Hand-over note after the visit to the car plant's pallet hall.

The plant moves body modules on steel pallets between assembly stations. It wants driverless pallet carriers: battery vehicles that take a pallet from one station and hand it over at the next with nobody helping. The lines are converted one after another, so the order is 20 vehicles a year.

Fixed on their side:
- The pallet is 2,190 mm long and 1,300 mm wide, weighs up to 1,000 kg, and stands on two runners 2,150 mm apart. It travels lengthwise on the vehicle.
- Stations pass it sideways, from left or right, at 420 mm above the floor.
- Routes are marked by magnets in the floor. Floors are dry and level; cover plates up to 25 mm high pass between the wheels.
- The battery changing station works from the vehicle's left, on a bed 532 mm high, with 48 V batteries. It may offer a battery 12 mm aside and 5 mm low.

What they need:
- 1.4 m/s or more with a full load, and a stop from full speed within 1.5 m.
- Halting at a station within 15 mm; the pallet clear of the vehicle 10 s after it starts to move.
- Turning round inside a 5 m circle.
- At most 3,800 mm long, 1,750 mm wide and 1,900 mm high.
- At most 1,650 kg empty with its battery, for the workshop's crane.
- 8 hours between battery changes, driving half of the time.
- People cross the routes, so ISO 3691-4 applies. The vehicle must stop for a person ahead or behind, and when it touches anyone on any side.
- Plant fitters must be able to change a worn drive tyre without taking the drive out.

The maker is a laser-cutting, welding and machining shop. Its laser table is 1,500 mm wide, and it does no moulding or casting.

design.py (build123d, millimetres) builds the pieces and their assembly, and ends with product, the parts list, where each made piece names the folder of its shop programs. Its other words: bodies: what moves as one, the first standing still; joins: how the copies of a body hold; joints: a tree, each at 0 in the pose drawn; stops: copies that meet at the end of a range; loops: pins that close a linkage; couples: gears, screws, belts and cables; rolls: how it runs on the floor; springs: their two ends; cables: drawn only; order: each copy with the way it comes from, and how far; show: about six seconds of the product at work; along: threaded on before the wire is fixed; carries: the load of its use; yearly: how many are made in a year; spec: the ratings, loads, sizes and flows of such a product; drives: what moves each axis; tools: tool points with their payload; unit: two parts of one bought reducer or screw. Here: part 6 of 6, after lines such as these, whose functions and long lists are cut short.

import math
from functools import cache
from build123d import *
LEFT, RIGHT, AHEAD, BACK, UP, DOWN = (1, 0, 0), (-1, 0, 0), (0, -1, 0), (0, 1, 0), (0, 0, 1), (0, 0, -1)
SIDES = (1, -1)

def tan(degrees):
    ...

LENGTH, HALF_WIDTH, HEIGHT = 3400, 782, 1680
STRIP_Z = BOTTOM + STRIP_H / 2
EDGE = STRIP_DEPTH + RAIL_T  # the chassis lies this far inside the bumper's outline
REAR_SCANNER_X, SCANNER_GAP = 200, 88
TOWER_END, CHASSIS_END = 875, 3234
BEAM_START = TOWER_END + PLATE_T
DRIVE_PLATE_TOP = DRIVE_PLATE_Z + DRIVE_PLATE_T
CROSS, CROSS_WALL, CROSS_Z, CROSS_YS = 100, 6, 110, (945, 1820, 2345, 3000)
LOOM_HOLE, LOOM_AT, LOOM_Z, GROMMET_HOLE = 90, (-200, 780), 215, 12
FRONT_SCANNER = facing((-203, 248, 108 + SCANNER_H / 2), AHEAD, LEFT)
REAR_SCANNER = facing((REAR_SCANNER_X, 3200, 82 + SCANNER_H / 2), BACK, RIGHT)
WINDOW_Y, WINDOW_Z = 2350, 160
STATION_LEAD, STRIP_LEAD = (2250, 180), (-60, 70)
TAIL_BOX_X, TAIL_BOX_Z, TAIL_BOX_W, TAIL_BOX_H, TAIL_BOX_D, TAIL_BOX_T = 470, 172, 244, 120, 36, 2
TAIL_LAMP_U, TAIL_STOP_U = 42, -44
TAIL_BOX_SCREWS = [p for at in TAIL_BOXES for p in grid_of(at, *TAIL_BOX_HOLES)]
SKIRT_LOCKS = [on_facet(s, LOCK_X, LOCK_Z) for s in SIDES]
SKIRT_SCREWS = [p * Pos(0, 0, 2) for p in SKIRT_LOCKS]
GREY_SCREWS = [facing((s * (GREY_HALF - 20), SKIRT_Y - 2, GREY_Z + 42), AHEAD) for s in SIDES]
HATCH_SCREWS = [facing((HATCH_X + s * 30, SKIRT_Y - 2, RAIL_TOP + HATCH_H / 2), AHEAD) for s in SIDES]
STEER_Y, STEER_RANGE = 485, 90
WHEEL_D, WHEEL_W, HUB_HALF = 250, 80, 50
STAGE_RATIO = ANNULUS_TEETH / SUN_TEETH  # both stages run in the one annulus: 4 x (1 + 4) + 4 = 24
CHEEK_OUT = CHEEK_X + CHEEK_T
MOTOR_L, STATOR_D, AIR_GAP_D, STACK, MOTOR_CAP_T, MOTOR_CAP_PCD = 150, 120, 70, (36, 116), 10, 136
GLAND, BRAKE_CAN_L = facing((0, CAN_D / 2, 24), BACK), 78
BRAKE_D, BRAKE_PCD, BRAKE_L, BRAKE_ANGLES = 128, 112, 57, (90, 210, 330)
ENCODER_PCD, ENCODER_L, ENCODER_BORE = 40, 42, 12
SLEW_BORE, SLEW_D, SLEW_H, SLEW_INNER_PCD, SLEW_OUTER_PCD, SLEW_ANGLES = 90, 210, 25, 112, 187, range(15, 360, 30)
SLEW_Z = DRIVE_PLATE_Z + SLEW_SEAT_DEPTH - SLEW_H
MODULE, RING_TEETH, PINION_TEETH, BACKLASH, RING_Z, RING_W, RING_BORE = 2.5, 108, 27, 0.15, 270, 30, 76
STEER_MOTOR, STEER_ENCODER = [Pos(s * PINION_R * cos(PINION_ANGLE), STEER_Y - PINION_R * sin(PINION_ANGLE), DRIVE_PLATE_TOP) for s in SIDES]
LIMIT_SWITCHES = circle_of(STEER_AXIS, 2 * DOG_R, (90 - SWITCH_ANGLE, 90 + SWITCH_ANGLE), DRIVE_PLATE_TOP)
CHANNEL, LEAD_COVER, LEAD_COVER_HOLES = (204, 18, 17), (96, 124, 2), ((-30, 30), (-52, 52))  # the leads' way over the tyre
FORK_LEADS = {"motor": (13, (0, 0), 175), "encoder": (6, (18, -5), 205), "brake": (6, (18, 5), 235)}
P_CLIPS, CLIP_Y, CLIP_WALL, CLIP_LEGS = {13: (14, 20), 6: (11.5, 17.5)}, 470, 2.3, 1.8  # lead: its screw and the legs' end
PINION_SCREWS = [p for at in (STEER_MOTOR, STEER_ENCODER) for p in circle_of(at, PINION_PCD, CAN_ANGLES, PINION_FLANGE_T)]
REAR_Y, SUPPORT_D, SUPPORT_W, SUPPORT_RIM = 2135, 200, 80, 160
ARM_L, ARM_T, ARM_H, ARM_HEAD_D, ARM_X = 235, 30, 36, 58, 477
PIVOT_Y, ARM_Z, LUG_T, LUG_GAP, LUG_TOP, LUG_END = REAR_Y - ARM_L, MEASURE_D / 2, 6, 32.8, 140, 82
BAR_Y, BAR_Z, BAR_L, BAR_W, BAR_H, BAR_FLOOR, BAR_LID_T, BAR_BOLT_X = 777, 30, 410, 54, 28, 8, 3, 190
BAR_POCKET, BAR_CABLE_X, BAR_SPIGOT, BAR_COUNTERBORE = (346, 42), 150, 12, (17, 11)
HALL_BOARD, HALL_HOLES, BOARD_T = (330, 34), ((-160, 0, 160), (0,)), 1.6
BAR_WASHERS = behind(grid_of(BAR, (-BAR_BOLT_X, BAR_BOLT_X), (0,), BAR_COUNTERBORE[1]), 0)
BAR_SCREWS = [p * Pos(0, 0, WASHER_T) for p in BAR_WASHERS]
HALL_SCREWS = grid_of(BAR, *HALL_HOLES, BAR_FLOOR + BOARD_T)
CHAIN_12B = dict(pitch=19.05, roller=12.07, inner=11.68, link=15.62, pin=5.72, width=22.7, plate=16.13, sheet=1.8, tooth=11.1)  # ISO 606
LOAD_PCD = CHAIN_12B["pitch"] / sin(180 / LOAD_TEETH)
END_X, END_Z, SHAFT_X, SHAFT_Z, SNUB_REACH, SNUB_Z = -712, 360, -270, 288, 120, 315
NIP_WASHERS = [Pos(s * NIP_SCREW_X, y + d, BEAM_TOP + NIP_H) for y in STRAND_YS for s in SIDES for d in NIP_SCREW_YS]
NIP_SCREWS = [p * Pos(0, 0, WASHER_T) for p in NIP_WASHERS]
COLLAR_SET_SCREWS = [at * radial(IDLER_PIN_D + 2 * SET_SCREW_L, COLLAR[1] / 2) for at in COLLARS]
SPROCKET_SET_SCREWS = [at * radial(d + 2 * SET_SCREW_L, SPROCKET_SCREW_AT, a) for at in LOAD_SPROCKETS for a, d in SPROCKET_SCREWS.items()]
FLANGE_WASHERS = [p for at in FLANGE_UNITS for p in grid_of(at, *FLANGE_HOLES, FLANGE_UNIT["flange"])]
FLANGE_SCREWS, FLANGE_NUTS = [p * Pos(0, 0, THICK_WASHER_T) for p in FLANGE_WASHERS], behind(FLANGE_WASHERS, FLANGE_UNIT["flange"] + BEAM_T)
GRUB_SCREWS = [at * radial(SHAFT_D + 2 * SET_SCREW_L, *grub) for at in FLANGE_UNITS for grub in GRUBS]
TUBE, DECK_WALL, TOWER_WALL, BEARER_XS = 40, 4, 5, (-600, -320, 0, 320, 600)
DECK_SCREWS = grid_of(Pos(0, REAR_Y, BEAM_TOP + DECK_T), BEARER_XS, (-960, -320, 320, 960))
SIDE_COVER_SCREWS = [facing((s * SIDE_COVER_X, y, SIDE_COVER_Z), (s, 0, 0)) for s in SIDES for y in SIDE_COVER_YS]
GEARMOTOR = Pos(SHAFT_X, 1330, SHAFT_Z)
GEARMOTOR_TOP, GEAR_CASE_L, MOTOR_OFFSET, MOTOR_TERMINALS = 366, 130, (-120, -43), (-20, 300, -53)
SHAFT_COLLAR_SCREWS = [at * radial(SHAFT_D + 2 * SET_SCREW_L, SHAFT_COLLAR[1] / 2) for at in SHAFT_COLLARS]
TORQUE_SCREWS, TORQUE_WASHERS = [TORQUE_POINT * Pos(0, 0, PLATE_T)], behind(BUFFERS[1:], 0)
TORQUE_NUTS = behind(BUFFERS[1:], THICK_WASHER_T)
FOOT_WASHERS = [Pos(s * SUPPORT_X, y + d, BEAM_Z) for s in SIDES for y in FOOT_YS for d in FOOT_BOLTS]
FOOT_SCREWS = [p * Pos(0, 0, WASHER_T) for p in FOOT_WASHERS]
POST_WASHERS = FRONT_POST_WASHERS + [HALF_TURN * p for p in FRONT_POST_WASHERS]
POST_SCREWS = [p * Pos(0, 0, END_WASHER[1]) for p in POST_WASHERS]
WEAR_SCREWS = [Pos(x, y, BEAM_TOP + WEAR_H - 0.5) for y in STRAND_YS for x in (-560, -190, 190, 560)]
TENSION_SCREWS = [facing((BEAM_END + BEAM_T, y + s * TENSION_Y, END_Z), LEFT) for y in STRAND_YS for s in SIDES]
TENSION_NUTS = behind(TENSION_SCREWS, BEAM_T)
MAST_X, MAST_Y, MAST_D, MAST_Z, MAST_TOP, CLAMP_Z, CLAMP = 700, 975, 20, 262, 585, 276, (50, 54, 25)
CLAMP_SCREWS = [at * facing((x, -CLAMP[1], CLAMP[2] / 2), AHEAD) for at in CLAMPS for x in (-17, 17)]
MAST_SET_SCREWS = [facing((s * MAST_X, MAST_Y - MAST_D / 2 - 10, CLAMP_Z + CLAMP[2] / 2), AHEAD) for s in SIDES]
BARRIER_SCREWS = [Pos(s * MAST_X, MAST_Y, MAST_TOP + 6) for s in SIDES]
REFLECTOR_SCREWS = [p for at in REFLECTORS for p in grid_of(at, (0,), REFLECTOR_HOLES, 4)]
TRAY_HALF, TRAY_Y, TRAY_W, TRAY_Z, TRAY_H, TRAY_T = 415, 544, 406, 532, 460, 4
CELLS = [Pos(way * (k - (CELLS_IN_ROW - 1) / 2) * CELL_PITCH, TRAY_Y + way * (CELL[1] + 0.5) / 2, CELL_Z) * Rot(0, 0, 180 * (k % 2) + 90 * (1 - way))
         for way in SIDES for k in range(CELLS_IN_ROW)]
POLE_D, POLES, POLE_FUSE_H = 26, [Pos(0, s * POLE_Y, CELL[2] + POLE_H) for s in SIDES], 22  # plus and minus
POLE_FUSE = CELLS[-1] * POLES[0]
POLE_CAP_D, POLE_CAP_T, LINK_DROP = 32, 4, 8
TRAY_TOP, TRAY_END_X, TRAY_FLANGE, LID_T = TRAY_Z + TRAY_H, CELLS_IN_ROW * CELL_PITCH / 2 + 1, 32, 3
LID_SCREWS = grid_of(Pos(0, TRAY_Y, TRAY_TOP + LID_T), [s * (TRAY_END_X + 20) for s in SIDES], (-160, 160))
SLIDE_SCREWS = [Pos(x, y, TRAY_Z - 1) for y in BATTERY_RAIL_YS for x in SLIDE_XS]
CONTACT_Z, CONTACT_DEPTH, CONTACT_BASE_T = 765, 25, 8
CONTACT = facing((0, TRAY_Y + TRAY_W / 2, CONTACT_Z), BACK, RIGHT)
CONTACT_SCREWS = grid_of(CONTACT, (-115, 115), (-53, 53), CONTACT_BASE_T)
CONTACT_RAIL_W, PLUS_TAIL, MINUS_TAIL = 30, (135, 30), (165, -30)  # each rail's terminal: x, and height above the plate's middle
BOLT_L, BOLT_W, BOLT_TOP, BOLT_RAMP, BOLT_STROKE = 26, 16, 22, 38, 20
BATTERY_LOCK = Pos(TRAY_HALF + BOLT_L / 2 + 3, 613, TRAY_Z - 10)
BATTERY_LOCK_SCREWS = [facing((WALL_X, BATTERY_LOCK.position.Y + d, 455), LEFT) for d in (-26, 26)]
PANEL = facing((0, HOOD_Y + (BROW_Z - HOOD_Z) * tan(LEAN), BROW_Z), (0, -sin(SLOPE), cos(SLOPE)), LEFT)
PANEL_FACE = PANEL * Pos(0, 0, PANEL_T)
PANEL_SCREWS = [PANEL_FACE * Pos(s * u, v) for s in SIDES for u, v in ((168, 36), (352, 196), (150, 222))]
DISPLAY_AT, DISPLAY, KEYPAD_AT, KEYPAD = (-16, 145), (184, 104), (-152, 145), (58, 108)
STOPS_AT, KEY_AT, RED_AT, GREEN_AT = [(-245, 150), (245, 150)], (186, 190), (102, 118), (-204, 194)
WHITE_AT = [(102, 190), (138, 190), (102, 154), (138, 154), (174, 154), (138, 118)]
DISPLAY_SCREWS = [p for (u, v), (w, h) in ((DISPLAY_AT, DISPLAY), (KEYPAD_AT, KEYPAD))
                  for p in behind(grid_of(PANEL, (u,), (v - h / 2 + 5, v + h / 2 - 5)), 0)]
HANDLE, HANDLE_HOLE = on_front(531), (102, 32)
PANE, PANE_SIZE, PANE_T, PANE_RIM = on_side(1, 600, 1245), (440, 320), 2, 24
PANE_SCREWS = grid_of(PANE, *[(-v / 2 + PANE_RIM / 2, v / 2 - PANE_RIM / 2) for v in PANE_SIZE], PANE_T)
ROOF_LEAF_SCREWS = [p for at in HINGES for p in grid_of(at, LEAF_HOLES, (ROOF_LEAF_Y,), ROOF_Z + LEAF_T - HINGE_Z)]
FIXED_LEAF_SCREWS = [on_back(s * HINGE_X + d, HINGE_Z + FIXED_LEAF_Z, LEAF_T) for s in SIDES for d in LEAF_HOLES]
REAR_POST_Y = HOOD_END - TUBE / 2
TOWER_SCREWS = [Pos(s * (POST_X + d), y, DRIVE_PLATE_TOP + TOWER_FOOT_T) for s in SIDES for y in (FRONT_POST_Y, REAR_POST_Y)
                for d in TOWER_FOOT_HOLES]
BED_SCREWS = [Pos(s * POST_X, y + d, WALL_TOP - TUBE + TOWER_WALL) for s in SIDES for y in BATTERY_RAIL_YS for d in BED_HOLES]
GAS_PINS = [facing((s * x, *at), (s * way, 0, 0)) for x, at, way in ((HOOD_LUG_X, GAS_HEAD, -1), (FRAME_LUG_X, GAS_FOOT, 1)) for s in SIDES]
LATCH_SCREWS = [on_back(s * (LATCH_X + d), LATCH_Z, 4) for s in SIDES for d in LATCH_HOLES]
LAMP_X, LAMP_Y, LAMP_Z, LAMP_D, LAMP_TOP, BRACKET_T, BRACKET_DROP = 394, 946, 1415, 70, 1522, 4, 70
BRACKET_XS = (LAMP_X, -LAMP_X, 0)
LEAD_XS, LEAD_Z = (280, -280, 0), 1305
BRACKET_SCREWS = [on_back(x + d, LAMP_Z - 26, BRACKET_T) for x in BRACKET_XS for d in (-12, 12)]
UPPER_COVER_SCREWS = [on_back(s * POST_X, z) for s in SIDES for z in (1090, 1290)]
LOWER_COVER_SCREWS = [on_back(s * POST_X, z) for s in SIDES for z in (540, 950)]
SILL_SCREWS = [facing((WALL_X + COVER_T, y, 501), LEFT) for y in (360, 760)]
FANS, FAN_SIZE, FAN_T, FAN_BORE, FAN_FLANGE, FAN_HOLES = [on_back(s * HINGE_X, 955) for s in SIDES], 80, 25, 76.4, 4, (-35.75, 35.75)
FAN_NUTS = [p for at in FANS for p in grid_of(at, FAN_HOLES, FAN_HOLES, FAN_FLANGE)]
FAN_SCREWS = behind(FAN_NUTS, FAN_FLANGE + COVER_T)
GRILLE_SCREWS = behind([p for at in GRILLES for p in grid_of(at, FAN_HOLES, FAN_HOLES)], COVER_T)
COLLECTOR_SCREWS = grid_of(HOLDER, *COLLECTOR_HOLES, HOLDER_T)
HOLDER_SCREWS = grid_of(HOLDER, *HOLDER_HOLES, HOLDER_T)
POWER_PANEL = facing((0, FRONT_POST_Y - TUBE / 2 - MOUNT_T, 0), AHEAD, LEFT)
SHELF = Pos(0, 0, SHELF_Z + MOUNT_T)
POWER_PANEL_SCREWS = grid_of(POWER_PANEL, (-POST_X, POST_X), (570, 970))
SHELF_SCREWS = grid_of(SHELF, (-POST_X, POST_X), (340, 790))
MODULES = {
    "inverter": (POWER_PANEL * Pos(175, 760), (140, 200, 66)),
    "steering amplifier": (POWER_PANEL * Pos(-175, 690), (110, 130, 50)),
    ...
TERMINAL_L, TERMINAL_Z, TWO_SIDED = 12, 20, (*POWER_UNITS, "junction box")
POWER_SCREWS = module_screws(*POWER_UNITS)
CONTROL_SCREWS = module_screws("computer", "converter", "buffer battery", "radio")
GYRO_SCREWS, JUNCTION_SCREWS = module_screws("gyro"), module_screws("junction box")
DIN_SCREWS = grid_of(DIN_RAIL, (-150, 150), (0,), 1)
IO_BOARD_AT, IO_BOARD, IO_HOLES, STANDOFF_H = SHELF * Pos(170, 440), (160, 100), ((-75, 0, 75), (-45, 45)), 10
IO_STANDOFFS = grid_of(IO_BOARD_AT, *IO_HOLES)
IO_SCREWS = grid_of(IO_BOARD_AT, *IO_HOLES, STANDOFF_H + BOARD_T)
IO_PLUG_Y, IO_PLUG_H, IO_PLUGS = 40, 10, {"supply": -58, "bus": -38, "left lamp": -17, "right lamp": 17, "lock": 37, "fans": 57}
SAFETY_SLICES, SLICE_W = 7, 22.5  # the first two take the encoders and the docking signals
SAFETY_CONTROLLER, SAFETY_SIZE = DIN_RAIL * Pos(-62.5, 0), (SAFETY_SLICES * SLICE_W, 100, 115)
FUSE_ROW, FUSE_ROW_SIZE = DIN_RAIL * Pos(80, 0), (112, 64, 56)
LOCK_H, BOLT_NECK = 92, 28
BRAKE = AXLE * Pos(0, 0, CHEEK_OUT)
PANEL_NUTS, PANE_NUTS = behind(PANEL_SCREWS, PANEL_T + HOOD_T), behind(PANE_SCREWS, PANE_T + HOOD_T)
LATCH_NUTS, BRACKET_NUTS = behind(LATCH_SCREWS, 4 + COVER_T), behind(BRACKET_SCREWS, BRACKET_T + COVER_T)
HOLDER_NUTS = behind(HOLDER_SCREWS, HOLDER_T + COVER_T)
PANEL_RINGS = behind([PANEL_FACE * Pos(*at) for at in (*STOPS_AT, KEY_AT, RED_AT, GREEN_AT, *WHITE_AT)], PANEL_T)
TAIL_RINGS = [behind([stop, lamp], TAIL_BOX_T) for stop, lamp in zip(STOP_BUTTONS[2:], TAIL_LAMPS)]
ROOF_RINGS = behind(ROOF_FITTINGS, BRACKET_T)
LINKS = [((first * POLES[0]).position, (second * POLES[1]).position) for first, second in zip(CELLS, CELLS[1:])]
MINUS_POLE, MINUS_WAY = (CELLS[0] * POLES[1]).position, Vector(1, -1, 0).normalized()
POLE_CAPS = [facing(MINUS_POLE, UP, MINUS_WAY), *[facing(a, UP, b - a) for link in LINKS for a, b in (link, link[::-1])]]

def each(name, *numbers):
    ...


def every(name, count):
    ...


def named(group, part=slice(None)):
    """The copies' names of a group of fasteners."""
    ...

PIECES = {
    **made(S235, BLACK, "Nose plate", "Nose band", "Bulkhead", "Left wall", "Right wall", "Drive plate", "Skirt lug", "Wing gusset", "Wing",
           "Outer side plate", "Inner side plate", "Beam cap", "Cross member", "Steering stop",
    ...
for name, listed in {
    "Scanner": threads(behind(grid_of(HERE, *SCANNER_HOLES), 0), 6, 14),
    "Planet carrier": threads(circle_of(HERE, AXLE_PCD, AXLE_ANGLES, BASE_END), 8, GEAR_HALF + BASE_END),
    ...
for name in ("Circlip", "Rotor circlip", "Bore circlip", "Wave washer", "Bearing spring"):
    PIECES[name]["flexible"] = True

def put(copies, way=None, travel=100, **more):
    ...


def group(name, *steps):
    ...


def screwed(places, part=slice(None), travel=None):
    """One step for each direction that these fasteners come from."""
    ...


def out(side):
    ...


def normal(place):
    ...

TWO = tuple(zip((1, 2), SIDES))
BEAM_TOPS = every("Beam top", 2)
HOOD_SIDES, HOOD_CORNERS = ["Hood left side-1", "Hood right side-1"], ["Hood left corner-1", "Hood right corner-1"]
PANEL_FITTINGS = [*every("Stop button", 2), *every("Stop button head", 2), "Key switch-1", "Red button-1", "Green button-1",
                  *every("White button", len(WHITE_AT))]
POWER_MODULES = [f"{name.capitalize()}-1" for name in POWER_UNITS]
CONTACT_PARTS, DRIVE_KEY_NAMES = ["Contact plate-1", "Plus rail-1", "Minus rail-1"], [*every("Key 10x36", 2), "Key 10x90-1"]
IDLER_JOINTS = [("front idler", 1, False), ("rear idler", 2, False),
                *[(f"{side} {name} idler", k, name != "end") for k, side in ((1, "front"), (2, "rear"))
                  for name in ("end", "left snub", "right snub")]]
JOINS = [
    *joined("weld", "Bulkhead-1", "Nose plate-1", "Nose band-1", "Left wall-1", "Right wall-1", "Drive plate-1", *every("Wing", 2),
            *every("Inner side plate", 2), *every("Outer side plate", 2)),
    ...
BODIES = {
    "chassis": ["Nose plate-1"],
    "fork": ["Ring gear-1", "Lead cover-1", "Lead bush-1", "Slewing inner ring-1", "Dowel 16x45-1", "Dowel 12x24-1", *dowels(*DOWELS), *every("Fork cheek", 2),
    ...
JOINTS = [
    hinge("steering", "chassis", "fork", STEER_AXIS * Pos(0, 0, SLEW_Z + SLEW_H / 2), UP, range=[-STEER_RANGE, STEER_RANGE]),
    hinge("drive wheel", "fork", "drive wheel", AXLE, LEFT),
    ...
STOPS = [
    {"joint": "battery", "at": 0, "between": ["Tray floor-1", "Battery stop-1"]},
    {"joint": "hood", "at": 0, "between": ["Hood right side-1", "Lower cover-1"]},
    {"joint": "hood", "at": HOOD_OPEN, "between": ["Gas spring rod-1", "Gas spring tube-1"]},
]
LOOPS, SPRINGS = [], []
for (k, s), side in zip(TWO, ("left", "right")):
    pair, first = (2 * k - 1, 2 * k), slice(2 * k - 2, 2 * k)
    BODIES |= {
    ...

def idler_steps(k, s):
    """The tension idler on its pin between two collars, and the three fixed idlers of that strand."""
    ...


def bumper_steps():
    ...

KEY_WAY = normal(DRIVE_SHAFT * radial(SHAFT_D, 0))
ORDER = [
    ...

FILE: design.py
    put("@Steering motor", UP, 280), put("@Angle encoder", UP, 280), *screwed(PINION_SCREWS), put(every("Limit switch", 2), UP, 60),
    put("Gyro-1", UP), *screwed(GYRO_SCREWS),
    group("magnet bar", put("Magnet bar housing-1"), put("Hall board-1", UP), *screwed(HALL_SCREWS), put("Magnet bar lid-1", UP),
          put("Lid grommet-1", UP, 20), put(every("Magnet bar spacer", 2), UP)),
    put("@magnet bar", DOWN), *screwed(BAR_WASHERS), *screwed(BAR_SCREWS),
    put(["Lock actuator-1", "Lock bolt-1"], UP, 150), *screwed(BATTERY_LOCK_SCREWS),
    group("tower", put("Top rail-1"), put(every("Rear post", 2), DOWN), put(every("Shelf rail", 2), AHEAD), put("Front tie-1", AHEAD),
          put(every("Sill rail", 2), AHEAD), put(every("Front post", 2), DOWN), put(every("Tower foot", 4), DOWN),
          put(every("Frame lug", 2), UP)),
    put("@tower", UP, 300), *screwed(TOWER_SCREWS),
    group("battery bed", put("Battery stop-1"), put("Battery rail-1", BACK), put("Battery rail-2", AHEAD)),
    put("@battery bed", path=[[0, 0, 80], [950, 0, 0]]), *screwed(BED_SCREWS, travel=50),
    put(every("Battery slide", 2), LEFT, 950), *screwed(SLIDE_SCREWS),
    group("power panel", put("Power panel-1"), put(POWER_MODULES, AHEAD), *screwed(POWER_SCREWS)), put("@power panel", AHEAD, 200),
    *screwed(POWER_PANEL_SCREWS),
    group("shelf", put("Shelf-1"), put(["Computer-1", "Converter-1", "Buffer battery-1", "Radio-1", "DIN rail-1"], UP), *screwed(CONTROL_SCREWS),
          *screwed(DIN_SCREWS), put(["Safety controller-1", "Fuse terminals-1"], UP),
          put(every("Standoff", len(IO_STANDOFFS)), UP, 20), put("IO board-1", UP), *screwed(IO_SCREWS)),
    put("@shelf", UP, 450), *screwed(SHELF_SCREWS),
    group("lower cover", put("Lower cover-1"), put(every("Fan", 2), BACK), put(named(FAN_NUTS)[::2], DOWN, 20), put(named(FAN_NUTS)[1::2], UP, 20),
          *screwed(FAN_SCREWS), put("Collector-1", AHEAD, 600), put("Contact holder-1", BACK), *screwed(HOLDER_SCREWS), *screwed(HOLDER_NUTS),
          *screwed(COLLECTOR_SCREWS)),
    put("@lower cover", BACK, 600), *screwed(LOWER_COVER_SCREWS), *screwed(SILL_SCREWS),
    group("upper cover", put("Upper cover-1"), *screwed(LATCH_NUTS), put(every("Cover grommet", 3), BACK, 20), put(every("Lamp bracket", 3), BACK),
          *screwed(BRACKET_SCREWS), *screwed(BRACKET_NUTS), put(every("Vent grille", 2), BACK), *screwed(GRILLE_SCREWS),
          *[put([f"Lamp base-{k}", f"Lamp dome-{k}"], UP) for k in (1, 2)], put("Antenna-1", UP), *screwed(ROOF_RINGS)),
    put("@upper cover", BACK), *screwed(UPPER_COVER_SCREWS),
    put("Skirt-1", AHEAD, 320), *[put(f"Fastener cup-{k}", normal(SKIRT_LOCKS[k - 1]), 50) for k in (1, 2)], *screwed(SKIRT_SCREWS),
    put(["Grey strip-1", "Hatch-1"], AHEAD, 200), *screwed(GREY_SCREWS), *screwed(HATCH_SCREWS),
    group("panel", put("Operator panel-1"), put(["Display-1", "Screen-1"], normal(PANEL)), put("Key pad-1", normal(PANEL)), *screwed(DISPLAY_SCREWS),
          put(PANEL_FITTINGS, normal(PANEL)), *screwed(PANEL_RINGS, travel=50)),
    group("hood", put("Hood crown-1"), put(every("Hinge pad", 2), DOWN), put(every("Hood lug", 2), DOWN), put("Hood beam-1", DOWN),
          *[put(HOOD_CORNERS[k - 1], (s, -1, 0)) for k, s in TWO],
          *[put(HOOD_SIDES[k - 1], out(s)) for k, s in TWO], *[put(f"Latch keeper-{k}", out(s)) for k, s in TWO], put("Hood rim-1", AHEAD, 750),
          *screwed(PANE_NUTS), *screwed(PANEL_NUTS), put("Flush pull-1", normal(HANDLE)),
          *[put([f"Fixed leaf-{k}", f"Roof leaf-{k}"], UP) for k in (1, 2)], *screwed(ROOF_LEAF_SCREWS),
          *[put([f"Gas spring tube-{k}", f"Gas spring rod-{k}"], DOWN, 950) for k in (1, 2)], *screwed(GAS_PINS, slice(2))),
    put("@hood", UP, 1250), *screwed(FIXED_LEAF_SCREWS),
    # The hood is propped wide open for this step: the springs stand at their free length, and their lower screws go straight in from each side
    *screwed(GAS_PINS, slice(2, 4), 150),
    put("@panel", normal(PANEL)), *screwed(PANEL_SCREWS), put("Side pane-1", normal(PANE)), *screwed(PANE_SCREWS),
    *[put([f"Latch base-{k}", f"Latch lever-{k}"], out(s), 150) for k, s in TWO], *screwed(LATCH_SCREWS),
    *[group(f"tail box {k}", put(f"Tail box-{k}"), put([f"Stop button-{k + 2}", f"Stop button head-{k + 2}", f"Tail lamp-{k}"], BACK),
            *screwed(TAIL_RINGS[k - 1], travel=50)) for k in (1, 2)],
    put(every("Tail box spacer", len(TAIL_BOX_SCREWS)), BACK, 160), *[put(f"@tail box {k}", BACK, 160) for k in (1, 2)], *screwed(TAIL_BOX_SCREWS),
    group("drive shaft", put("Drive shaft-1"), put("Shaft collar-2", AHEAD, 450), put("Key 10x90-1", KEY_WAY, 30),
          put(["Gearmotor-1", "Gearmotor sleeve-1"], AHEAD, 720), put("Shaft collar-1", AHEAD, 300), *screwed(SHAFT_COLLAR_SCREWS),
          *[put([f"Flange bearing-{k}", f"Flange bearing inner-{k}"], (0, -s, 0), 120) for k, s in TWO], put(every("Key 10x36", 2), KEY_WAY, 30),
          *[put(f"Load sprocket-{k}", (0, -s, 0)) for k, s in TWO], *screwed(SPROCKET_SET_SCREWS, travel=30)),
    *[group(f"guide {k}", put(f"Guide-{k}"), put(each("Guide post", 3 * k - 2, 3 * k - 1, 3 * k), (0, -s, 0))) for k, s in TWO],

    group("conveyor", put("Inner beam plate-1"), put(every("Deck bearer", len(BEARER_XS)), BACK), put(every("Deck side", 2), BACK),
          put("Inner beam plate-2", BACK), put("Gearmotor plate-1", UP), put(every("Conveyor foot", 4), DOWN),
          put(BEAM_TOPS, UP), *[put(f"Outer beam plate-{k}", (0, -s, 0)) for k, s in TWO], put(every("Drive end plate", 2), RIGHT),
          put(every("Tension end plate", 2), LEFT), put(every("Pocket floor", 4), DOWN),
          *screwed(TORQUE_SCREWS), put("Rubber buffer-1", DOWN), put("@drive shaft", DOWN, 200), put(named(FLANGE_NUTS), DOWN),
          *screwed(FLANGE_WASHERS), *screwed(FLANGE_SCREWS), *screwed(GRUB_SCREWS),  # the bearings are bolted fast before their rings grip the shaft
          put("Rubber buffer-2", DOWN), *screwed(TORQUE_WASHERS), *screwed(TORQUE_NUTS), *[step for k, s in TWO for step in idler_steps(k, s)],
          *screwed(COLLAR_SET_SCREWS), put(named(TENSION_NUTS), UP, 60), *screwed(TENSION_SCREWS),
          put(every("Wear rail", 2), UP), *screwed(WEAR_SCREWS),
          put(every("Load chain", 2), in_place="threaded"),  # each is closed by its connecting link
          put(every("Nip guard", 4), UP), *screwed(NIP_WASHERS), *screwed(NIP_SCREWS),
          *[put(f"@guide {k}", (0, -s, 0)) for k, s in TWO], *screwed(POST_WASHERS), *screwed(POST_SCREWS),
          put(every("Mast clamp", 2), AHEAD), *screwed(CLAMP_SCREWS),
          put(every("Mast", 2), UP, 250), *screwed(MAST_SET_SCREWS),
          put(every("Light barrier", 2), UP), *screwed(BARRIER_SCREWS), put(every("Reflector", 2), UP), *screwed(REFLECTOR_SCREWS),
          *[put(f"Side cover-{k}", out(s)) for k, s in TWO], *screwed(SIDE_COVER_SCREWS)),
    put(every("Foot spacer", 8), UP), put("@conveyor", UP, 300), *screwed(FOOT_WASHERS), *screwed(FOOT_SCREWS),
    put("Deck-1", UP), *screwed(DECK_SCREWS),
    *bumper_steps(),
    group("battery", put("Tray floor-1"), put(every("Tray end", 2), UP), put(every("Tray side", 2), UP, 500), put("Tray eye-1", LEFT),
          put(CONTACT_PARTS, BACK), *screwed(CONTACT_SCREWS), *[put(cell, UP, 480) for cell in every("Cell", len(CELLS))],
          put("Notch edging-1", UP, 60), put(every("Pole cap", len(POLE_CAPS)), UP, 60), put("Pole fuse-1", UP, 60),
          put("Battery lid-1", UP), *screwed(LID_SCREWS)),
    put("@battery", LEFT, 950, aside={"Lock bolt-1": [0, 0, -BOLT_STROKE]}),  # the tray itself presses the bolt down by its ramp
]


def lead(d, colour, *corners, body="chassis"):
    """A cable along those corners, bent at three diameters and a little; a corner may name its own body."""
    points, bodies = [Vector(*tuple(c)[:3]) for c in corners], [(*c, body)[3] for c in corners]
    ways = [(b - a).normalized() for a, b in zip(points, points[1:])]
    through = [(bodies[0], points[0], ways[0])]
    for on, corner, before, after in zip(bodies[1:], points[1:], ways, ways[1:]):
        cut = 3.1 * d * tan(before.get_angle(after) / 2)
        through += [(on, corner - before * cut, before), (on, corner + after * cut, after)][cut < 0.1:]
    through.append((bodies[-1], points[-1], ways[-1]))
    return {"d": d, "finish": f"{colour} rubber", "through": [[on, [round(v, 2) for v in p], [round(v, 4) for v in way]] for on, p, way in through]}


def terminal(name, u, out=50, end=-1):
    """A terminal of that module, and the point before it where its cable turns."""
    place, (_, h, _) = MODULES[name]
    return [(place * Pos(u, end * (h / 2 + TERMINAL_L + v), TERMINAL_Z)).position for v in (0, out)]


def coil_plug(name, out):
    """In a contactor's side: its coil and its mirror contact."""
    place, (w, _, deep) = MODULES[name]
    return [(place * Pos(-w / 2 - v, 0, deep - 17)).position for v in (0, out)]


def from_above(place, u, v, top, z):
    plug = (place * Pos(u, v, top)).position
    return [(plug.X, plug.Y, z), plug]


def safety_input(k, z):
    return from_above(SAFETY_CONTROLLER, SLICE_W * (k % 5 - 1), 35 * (1 - k // 5), SAFETY_SIZE[2], z)


def motion_input(k, z):
    return from_above(SAFETY_CONTROLLER, SLICE_W * (k % 2 - 3), 35 * (1 - k // 2), SAFETY_SIZE[2], z)


def fused_output(k, z):
    return from_above(FUSE_ROW, 8 * (k - 6.5), -20, FUSE_ROW_SIZE[2], z)


def io_plug(name, z):
    return from_above(IO_BOARD_AT, IO_PLUGS[name], IO_PLUG_Y, STANDOFF_H + BOARD_T + IO_PLUG_H, z)


def riser(dx, dy, z):
    """Up through the drive plate and behind the battery, to above the shelf."""
    x, y = LOOM_AT[0] + dx, LOOM_AT[1] + dy
    return [(x, y, 400), (x, REAR_POST_Y, 500), (x, REAR_POST_Y, z)]


def on_panel(at, depth):
    return (*(PANEL_FACE * Pos(*at, -depth)).position, "hood")


def hood_loop(x, way):
    """Under the roof to the hood's beam, and down in a loop that leaves slack for the hood's swing."""
    return [(x, 480, 1425, "hood"), (x, 770, 1425, "hood"), (x + 130 * way, 770, 1385, "hood"), (x + 130 * way, 750, 1315), (x, 730, 1295)]


def cell_link(a, b):
    inset, drop = (b - a).normalized() * POLE_D / 2, Vector(0, 0, LINK_DROP)
    return lead(11, "black", a + inset - drop, b - inset - drop, body="battery")


def end_lead(colour, tail, *start):
    """From an end cell over the others, under the lid, and down to the terminal of its own rail."""
    (x, up), (_, y, z), plate_y = tail, start[-1], CONTACT.position.Y + 15
    return lead(11, colour, *start, (x, y, z), (x, plate_y, z), (x, plate_y, CONTACT_Z + up + CONTACT_RAIL_W / 2), body="battery")


def fork_lead(name, colour, start, loop, *way):
    """Along the ring gear's channel and up through the bush on the steering axis; then in a free loop to its clip on the drive plate, and on.

    The loop is 0.7 m long or more and tied to nothing, so full lock twists it by 130 degrees a metre at most."""
    d, (dx, dy), x = FORK_LEADS[name]
    (back, high), y, z, low = loop, STEER_Y + dy, RING_Z + CHANNEL[2] / 2, DRIVE_PLATE_TOP + CLIP_WALL + d / 2
    on_fork = [*start, (start[-1][0] - 30 * (len(start) > 1), y, z), (dx, y, z), (dx, y, SLEW_Z + SLEW_H)]
    return lead(d, colour, *[(*p, "fork") for p in on_fork], (dx, y, high), (dx, back, high), (x, back, high), (x, CLIP_Y + 80, low),
                (x, CLIP_Y, low), (x, FRONT_LANE, low), *way)


def aft_lead(d, colour, start, lane, hole, rise, tower, z, k):
    """Along the chassis in its lane, through bulkhead and drive plate at those places in their grommets, and up the tower to a motion module."""
    x, high, (up_x, up_y) = LOOM_AT[0] + hole[0], LOOM_Z + hole[1], (LOOM_AT[0] + rise[0], LOOM_AT[1] + rise[1])
    return lead(d, colour, *start, (lane, 1880, AFT_LANE), (lane, 1010, AFT_LANE), (x, BEAM_START + 30, high), (x, BEAM_START - 30, high),
                (up_x, up_y, high), (up_x, up_y, 400), (tower, REAR_POST_Y, 500), (tower, REAR_POST_Y, z), (tower, REAR_POST_Y - 55, z),
                *motion_input(k, z))


def safe_output(k, z, *way):
    """From the safety controller over the shelf, and down before the power panel."""
    x, y, _ = way[0]
    return lead(5, "yellow", *safety_input(k, z)[::-1], (x, 400, z), (x, y, z), *way)


FRONT_LANE, SHELF_LANE, AFT_LANE = POWER_PANEL.position.Y - TERMINAL_Z, SHELF.position.Z + TERMINAL_Z, CROSS_Z + CROSS / 2 + TERMINAL_Z
COLLECTOR_FOOT = CONTACT_Z - 75
MOTOR_LEAD_X, ENCODER_LEAD_X = (BRAKE * GLAND).position.X, CHEEK_OUT + BRAKE_CAN_L + 32

# Rails
#   48 V, 240 Ah: 24 cells in series, 125 A pole fuse, upper contact rail, collector, isolator, fuse holder; 25 mm2.
#   The minus runs by the lower contact rail and the collector to the inverter's stud.
#   100 A fuse, first pole of both contactors in series: inverter (80 A peak), 25 mm2.
#   40 A fuse, their second poles: steering amplifier (20 A peak), and from its terminals by a twin lead the conveyor controller (22 A peak), 6 mm2.
#   The precharge contactor closes last, once its resistors have filled the drives' capacitors.
#   10 A fuse: the converter, 24 V, 15 A, which the key switch turns on and off. The fuse terminals share that out to computer, radio,
#   safety controller and I/O board. The 24 V 5 Ah buffer battery carries this rail while the traction battery is out or dead.
#   The bus cables carry CAN and fused 24 V from the computer to the three drives' logic, the gyro, the magnet bar and the junction box;
#   CAN alone goes to the I/O board and the safety controller.
#   The short jumpers from one contact strip to the next are not drawn
# Drivers and inputs
#   Traction motor with its temperature sensor, and motor encoder: inverter, by two torsion-rated leads through the ring gear's bore.
#   Steering motor with its Hall sensors, angle encoder, both limit switches: steering amplifier.
#   Conveyor motor and its brake: conveyor controller, by one hybrid lead.
#   Both measuring encoders, and the angle encoder's second channel: the safety controller's motion modules, each by its own lead.
#   From these two speed channels and the steering angle it switches the scanners' fields, trips on overspeed, and holds the speed in a bend to
#   0.04 g across the load, and in reverse to 0.3 m/s until braking tests allow more. The computer reads their counts by CAN.
#   Station sensors and light barriers: through the junction box's terminals and the docking loom to the safety controller.
#   It gives the conveyor torque and opens its brake only while the vehicle stands and a station sensor reads a docked station, and stops a
#   load that breaks the light barrier of a side without one. Above docking speed it lets the vehicle drive only with both barriers clear.
#   Tail lamps: junction box, and by its bus cable the computer.
#   Rear scanner, tail stop buttons, contact strips (in series): through the junction box's terminals and the aft loom to the safety controller.
#   Front scanner, panel stop buttons, the battery bolt's switch, green reset button, white brake release button: safety controller.
#   Safe outputs, each on two channels: both contactors' coils, with their mirror contacts read back; safe torque off of all three drives;
#   the traction brake, by its own lead through the ring gear's bore; the supply of the conveyor's brake output.
#   A stop, or a battery bolt that is not out, drops them all until the reset is pressed. While the release button is held the traction brake
#   alone is fed, so that a dead vehicle can be pushed. The brake stops 2400 kg from 1.6 m/s in 1.0 m: 16 x 24 N m at a radius of 125.
#   Roof lamps, fans, battery lock: outputs of the I/O board. The other buttons and the key pad: display, and from there the computer. Antenna: radio.
CABLES = [
    *[cell_link(*link) for link in LINKS],
    end_lead("black", MINUS_TAIL, *[MINUS_POLE + MINUS_WAY * v - (0, 0, LINK_DROP) for v in (POLE_D / 2, 62)], (-200, TRAY_Y, TRAY_TOP - 7)),
    end_lead("red", PLUS_TAIL, POLE_FUSE.position + (POLE_CAP_D / 2, 0, POLE_FUSE_H / 2)),
    lead(11, "red", (-72, 840, COLLECTOR_FOOT), (-72, 840, 455), (-72, FRONT_LANE, 455), (-72, FRONT_LANE, 1020),
         *terminal("isolator", 0, 38, 1)[::-1]),
    lead(11, "red", terminal("isolator", 0)[0], terminal("main fuse", 0, end=1)[0]),
    *[lead(d, "red", terminal(upper, u)[0], terminal(lower, u, end=1)[0])
      for upper, lower in (("main fuse", "contactor"), ("contactor", "precharge contactor")) for d, u in ((11, 0), (6, -16))],
    lead(11, "red", *terminal("precharge contactor", 0, 40), *terminal("inverter", -57, 126)[::-1]),
    lead(11, "black", (-48, 840, COLLECTOR_FOOT), (-48, 840, 462), (-48, 290, 462), (133, 290, 462), *terminal("inverter", -42, 80)[::-1]),
    lead(6, "red", *terminal("precharge contactor", -16, 28), (-45, 228, 534), (-100, 228, 550), *terminal("steering amplifier", 46, 40)[::-1]),
    lead(6, "black", *terminal("inverter", -28, 50), (120, 195, 552), (-105, 195, 530), *terminal("steering amplifier", 37, 70)[::-1]),
    lead(8, "orange", *terminal("steering amplifier", 28, 76), (-92, FRONT_LANE, 537), (-92, FRONT_LANE, 800),
         *terminal("conveyor controller", 28, 33)[::-1]),
    lead(5, "red", *terminal("main fuse", 16, 16), (48, FRONT_LANE, 768), (48, FRONT_LANE, SHELF_LANE + 14), (48, 673, SHELF_LANE + 14),
         *terminal("converter", 45, 40)[::-1]),
    lead(5, "black", *terminal("inverter", -16, 20), (130, 228, 628), (58, 228, 628), (58, FRONT_LANE, SHELF_LANE - 14), (58, 663, SHELF_LANE - 14),
         *terminal("converter", 30)[::-1]),
    lead(6, "grey", *terminal("converter", -20, 30), (-250, 683, 1140), (178, 683, 1140), *fused_output(0, 1140)),
    lead(5, "grey", *terminal("computer", -110, 40), (-50, 577, 1150), (194, 660, 1150), *fused_output(2, 1150)),
    lead(5, "grey", *terminal("radio", 25, 25), (-60, 688, 1160), (210, 688, 1160), *fused_output(4, 1160)),
    lead(5, "grey", *safety_input(14, 1190)[::-1], *fused_output(6, 1190)),
    lead(6, "grey", *io_plug("supply", 1135)[::-1], *fused_output(9, 1135)),
    lead(6, "green", *terminal("computer", -70, 70), *terminal("radio", -25, 70)[::-1]),
    lead(7, "violet", *terminal("computer", -90, 55), (70, 592, SHELF_LANE), (70, FRONT_LANE, SHELF_LANE), (70, FRONT_LANE, 900), (290, 236, 900),
         (290, 236, 615), *terminal("inverter", 58, 33)[::-1]),
    lead(7, "violet", *terminal("inverter", 46, 45), (180, 215, 540), (-120, 215, 540), *terminal("steering amplifier", 14, 55)[::-1]),
    lead(7, "violet", *terminal("steering amplifier", -42, 26), (-262, FRONT_LANE + 12, 587), (-262, FRONT_LANE + 12, 807),
         *terminal("conveyor controller", -40, 26)[::-1]),
    lead(6, "violet", *terminal("computer", -50, 30), (-110, 567, 1125), (132, 550, 1125), *io_plug("bus", 1125)),
    lead(6, "violet", *terminal("gyro", 25, 25), (-200, 700, 420), *riser(0, 0, 1135)[1:], (-200, 580, 1135), *terminal("computer", 40, 43)[::-1]),
    lead(5, "violet", (BAR_CABLE_X, BAR_Y, BAR_Z + BAR_FLOOR + BOARD_T), (BAR_CABLE_X, BAR_Y, 140), (-175, BAR_Y, 140), (-175, BAR_Y, 370),
         terminal("gyro", 0)[0]),
    lead(6, "violet", *terminal("computer", -30, 30), (-130, 567, 1114), (-20, 600, 1114), (60, 660, 1283), *safety_input(2, 1283)),
    lead(6, "violet", *terminal("junction box", -88, 100), (-170, 2000, AFT_LANE), (-170, 1100, AFT_LANE), (-170, 900, 225), (-170, 766, 225),
         *riser(30, -14, 1145), (-170, 600, 1145), *terminal("computer", 20, 50)[::-1]),
    lead(6, "grey", *terminal("buffer battery", -75, 22), (-235, 247, 1185), (-235, 660, 1185), *terminal("converter", -5, 53)[::-1]),
    safe_output(5, 1215, *terminal("conveyor controller", 0, 30, 1)[::-1]),
    safe_output(10, 1205, (-108, 228, 1100), (-108, 228, 830), *terminal("steering amplifier", 46, 22, 1)[::-1]),
    safe_output(11, 1196, *coil_plug("precharge contactor", 28)[::-1]),
    safe_output(12, 1190, *coil_plug("contactor", 20)[::-1]),
    safe_output(13, 1190, *terminal("inverter", -30, 30, 1)[::-1]),
    fork_lead("motor", "orange", [(-MOTOR_LEAD_X, STEER_Y, (WHEEL_D + STATOR_D - 8) / 2)], (700, 440), terminal("inverter", 0)[0]),
    fork_lead("brake", "yellow", [(MOTOR_LEAD_X, STEER_Y, z) for z in ((WHEEL_D + BRAKE_D) / 2, 232)], (755, 405), (315, FRONT_LANE, 430),
              (315, FRONT_LANE, 1215), (315, 700, 1215), *safety_input(3, 1215)),
    fork_lead("encoder", "green", [(ENCODER_LEAD_X, STEER_Y, WHEEL_D / 2 + 29), (ENCODER_LEAD_X, STEER_Y, 245), (MOTOR_LEAD_X + 22, STEER_Y - 6, 245)],
              (730, 420), terminal("inverter", 30)[0]),
    lead(6, "yellow", STEER_ENCODER.position + (0, 29, 70), STEER_ENCODER.position + (0, 70, 70), (-150, 700, 420), (-150, 800, 420),
         (-150, REAR_POST_Y, 500), (-150, REAR_POST_Y, 1195), *motion_input(0, 1195)),
    lead(9, "orange", STEER_MOTOR.position + (160, -28.5, 88), STEER_MOTOR.position + (160, -75, 88), (150, 205, 500), (-175, 205, 500),
         *terminal("steering amplifier", 0, 60)[::-1]),
    lead(6, "green", STEER_ENCODER.position + (0, -29, 60), STEER_ENCODER.position + (0, -60, 60), *terminal("steering amplifier", -10, 150)[::-1]),
    *[lead(4, "black", switch.position + (0, 0, 36), switch.position + (0, 0, 52 + 6 * k), (50 - 200 * k, STEER_Y - 60 + 40 * k, 402 + 6 * k),
           (-190 - 8 * k, STEER_Y - 60, 402 + 6 * k), *terminal("steering amplifier", -20 - 8 * k, 200)[::-1]) for k, switch in enumerate(LIMIT_SWITCHES)],
    lead(12, "orange", GEARMOTOR.position + MOTOR_TERMINALS, (-222, 1630, 235), (-222, 1300, 218), (-222, 795, 218), (-222, 795, 440),
         (-290, FRONT_LANE, 440), (-290, FRONT_LANE, 785), *terminal("conveyor controller", -15, 48)[::-1]),
    lead(8, "yellow", (FRONT_SCANNER * Pos(0, 30)).position, (-203, 285, 229), (-330, 285, 229), (-330, 758, 229), (-210, 758, 229),
         *riser(-10, -22, 1262), *safety_input(1, 1262)),
    lead(14, "grey", *terminal("junction box", -100, 100), (-190, 2000, AFT_LANE), (-190, 1100, AFT_LANE), (-186, 800, 215), *riser(14, 20, 1240),
         *safety_input(0, 1240)),
    # A measuring encoder's lead follows its arm to the pivot, and leaves it there in a slack bow
    *[aft_lead(6, "green", [(s * x, y, ARM_Z, f"{side} arm") for x, y in ((ARM_X - ARM_T / 2 - ENCODER_L, REAR_Y), (385, REAR_Y), (440, PIVOT_Y + 100))]
               + [(s * 360, PIVOT_Y + 20, ARM_Z), (s * 300, PIVOT_Y + 80, AFT_LANE + 20), (lane, PIVOT_Y + 80, AFT_LANE + 20)], lane, *way)
      for s, side, lane, way in ((1, "left", -205, ((-3, 30), (-3, 32), -222, 1204, 2)),
                                 (-1, "right", -218, ((-34, -14), (-36, -8), -236, 1195, 4)))],
    aft_lead(8, "yellow", terminal("junction box", -75, 100), -160, (22, -22), (37, 0), -162, 1215, 1),
    *[lead(5, "black", (s * 640, WINDOW_Y - 25, AFT_LANE), (s * 640, *STATION_LEAD), (s * 560, *STATION_LEAD), (s * 200, 2240, AFT_LANE + 25),
           (s * 50, 2240, AFT_LANE + 25), *terminal("junction box", s * 50, 15)[::-1]) for s in SIDES],
    *[lead(4, "black", (s * MAST_X, MAST_Y - 28, MAST_TOP), (s * MAST_X, MAST_Y - 34, 400), (s * MAST_X, MAST_Y - 34, 250),
           (s * 130, MAST_Y - 34, 250), (s * 20, 1200, AFT_LANE), terminal("junction box", s * 20)[0]) for s in SIDES],
    lead(8, "yellow", (REAR_SCANNER * Pos(0, 30)).position, (REAR_SCANNER_X, 3100, 203), *terminal("junction box", 40, 150, 1)[::-1]),
    *[lead(5, "black", (s * (TAIL_BOX_X + u), CHASSIS_END + TAIL_BOX_D - deep, TAIL_BOX_Z), (s * (TAIL_BOX_X + u), 3120, TAIL_BOX_Z),
           *terminal("junction box", s * port, 150, 1)[::-1])
      for s in SIDES for u, deep, port in ((TAIL_STOP_U, 40, 75), (TAIL_LAMP_U, 30, 100))],
    lead(5, "black", (REAR_SCANNER_X, LENGTH - EDGE + 3.5, STRIP_Z), (REAR_SCANNER_X, 3280, STRIP_Z),
         *[(STRIP_LEAD[0], y, STRIP_LEAD[1]) for y in (3280, 3120)], (-40, 3120, AFT_LANE), terminal("junction box", -40, end=1)[0]),
    lead(5, "black", BATTERY_LOCK.position + (0, 0, -LOCK_H), BATTERY_LOCK.position + (0, 0, -LOCK_H - 30), (300, 800, 400), (300, REAR_POST_Y, 500),
         (300, REAR_POST_Y, 1145), (300, 600, 1145), *io_plug("lock", 1145)),
    lead(5, "yellow", BATTERY_LOCK.position + (0, -16, -LOCK_H), BATTERY_LOCK.position + (0, -16, -LOCK_H - 30), (288, 795, 400),
         (288, REAR_POST_Y, 500), (288, REAR_POST_Y, 1205), *safety_input(4, 1205)),
    *[lead(4, "black", (fan * Pos(0, 0, 2)).position, (fan * Pos(0, 0, -22)).position, (fan.position.X, REAR_POST_Y, 1180 + 2 * s), (260, 600, 1180),
           *io_plug("fans", 1170)) for fan, s in zip(FANS, SIDES)],
    *[lead(4, "black", (x, LAMP_Y, LAMP_Z - 16), (x, LAMP_Y, LAMP_Z - 50), (hole, 900, LEAD_Z), (hole, 800, LEAD_Z), *io_plug(name, z))
      for x, hole, name, z in zip(BRACKET_XS, LEAD_XS, ("left lamp", "right lamp"), (1265, 1245))],
    lead(5, "black", (0, LAMP_Y, LAMP_Z - 16), (0, LAMP_Y, LEAD_Z), (0, 800, LEAD_Z), (-85, 660, 1200), *terminal("radio", 0, 53)[::-1]),
    *[lead(3, "grey", on_panel(at, 40), on_panel(at, 62 + 2 * k), on_panel(port, 62 + 2 * k), on_panel(port, 36))
      for k, at in enumerate([RED_AT, *WHITE_AT[:-1]])
      for port in [(DISPLAY_AT[0] + 60 - 5 * (k % 4), DISPLAY_AT[1] + 25 - 15 * (k // 4))]],
    lead(4, "grey", on_panel(KEYPAD_AT, 36), on_panel(KEYPAD_AT, 55), on_panel((DISPLAY_AT[0] - 70, 120), 55),
         on_panel((DISPLAY_AT[0] - 70, 120), 36)),
    lead(7, "grey", on_panel(DISPLAY_AT, 36), on_panel(DISPLAY_AT, 110), *hood_loop(-60, -1), (-160, 620, 1220), *terminal("computer", 0, 60)[::-1]),
    lead(4, "grey", on_panel(KEY_AT, 40), on_panel(KEY_AT, 150), *hood_loop(-20, -0.7), (-270, 640, 1220), *terminal("converter", -40, 53)[::-1]),
    *[lead(5, "yellow", on_panel(at, 40), on_panel(at, deep), *hood_loop(x, way), *safety_input(k, 1230))
      for at, deep, x, way, k in ((STOPS_AT[0], 120, 70, -0.6, 6), (GREEN_AT, 80, 100, -0.6, 7), (WHITE_AT[-1], 90, 140, 0.6, 8),
                                  (STOPS_AT[1], 90, 170, 0.6, 9))],
]

product = {
    "name": "Driverless pallet carrier with chain conveyor",
    "yearly": 20,
    "pieces": PIECES,
    "bodies": BODIES,
    "joins": JOINS,
    "joints": JOINTS,
    "stops": STOPS,
    "loops": LOOPS,
    "springs": SPRINGS,
    "couples": [
        {"follows": "first carrier", "drive": "drive wheel", "ratio": -STAGE_RATIO, "between": ["First carrier-1", "Annulus-1"], "unit": True},
        {"follows": "traction rotor", "drive": "first carrier", "ratio": 2 + STAGE_RATIO, "between": ["Sun gear-1", "First carrier-1"], "unit": True},
        {"follows": "steering pinion", "drive": "steering", "ratio": -RING_TEETH / PINION_TEETH, "between": ["Pinion-1", "Ring gear-1"]},
        {"follows": "feedback pinion", "drive": "steering", "ratio": -RING_TEETH / PINION_TEETH, "between": ["Pinion-2", "Ring gear-1"]},
        *[{"follows": name, "drive": "conveyor", "between": [f"Idler sprocket-{n + 1}", f"Load sprocket-{k}"], "belt": f"Load chain-{k}",
           "crossed": outside} for n, (name, k, outside) in enumerate(IDLER_JOINTS)],
    ],
    "rolls": {"along": list(AHEAD), "driven_by": "drive wheel",
              "wheels": [["drive wheel", "Drive tyre-1"], *[[f"{side} {kind.lower()} wheel", f"{kind} tyre-{k}"] for kind in ("Support", "Measuring")
                                                            for k, side in ((1, "left"), (2, "right"))]]},
    "drives": [
        # 3.9 N m x 24 x 0.94; 1.6 m/s
        {"joint": "drive wheel", "by": ["Traction stator-1", "Traction rotor-1"], "rated": 88, "peak": 220, "speed": 733, "brake": True},
        {"joint": "steering", "by": ["Steering motor-1", "Steering motor shaft-1"], "rated": 152, "peak": 300, "speed": 90},  # 40 N m x 4 x 0.95
        # 2.4 kN on the chains at 0.2 m/s
        {"joint": "conveyor", "by": ["Gearmotor-1", "Gearmotor sleeve-1"], "rated": 126, "peak": 190, "speed": 225, "brake": True},
        {"joint": "battery bolt", "by": ["Lock actuator-1", "Lock bolt-1"], "rated": 600, "peak": 900, "speed": 15},
    ],
    # The pallet's middle: over the middle of the deck, at the height of the two chains that carry it
    "tools": [{"on": "Deck-1", "at": [0, REAR_Y, END_Z + (LOAD_PCD + CHAIN_12B["plate"]) / 2], "payload_kg": 1000}],
    "carries": [{"on": every("Wear rail", 2), "newtons": 9810}],
    "cables": CABLES,
    "order": ORDER,
    "show": [
        {"move": {"drive wheel": 540}, "seconds": 1.5},
        {"move": {"steering": 70}, "seconds": 0.5},
        {"move": {"steering": -70}, "seconds": 0.8},
        {"move": {"steering": 0}, "seconds": 0.5},
        {"light": True, "move": {"conveyor": 360}, "seconds": 1.6, "steady": True},
        {"move": {"battery bolt": BOLT_STROKE}, "seconds": 0.2},
        {"move": {"battery": 380}, "seconds": 0.7},
        {"move": {"battery": 0}, "seconds": 0.7},
        {"move": {"battery bolt": 0}, "seconds": 0.2},
        {"move": {"drive wheel": 0}, "seconds": 1.3},
    ],
    "spec": {"size": [2 * HALF_WIDTH, LENGTH, HEIGHT], "grams": 1400000, "volts": 48, "watts": 1200},
}
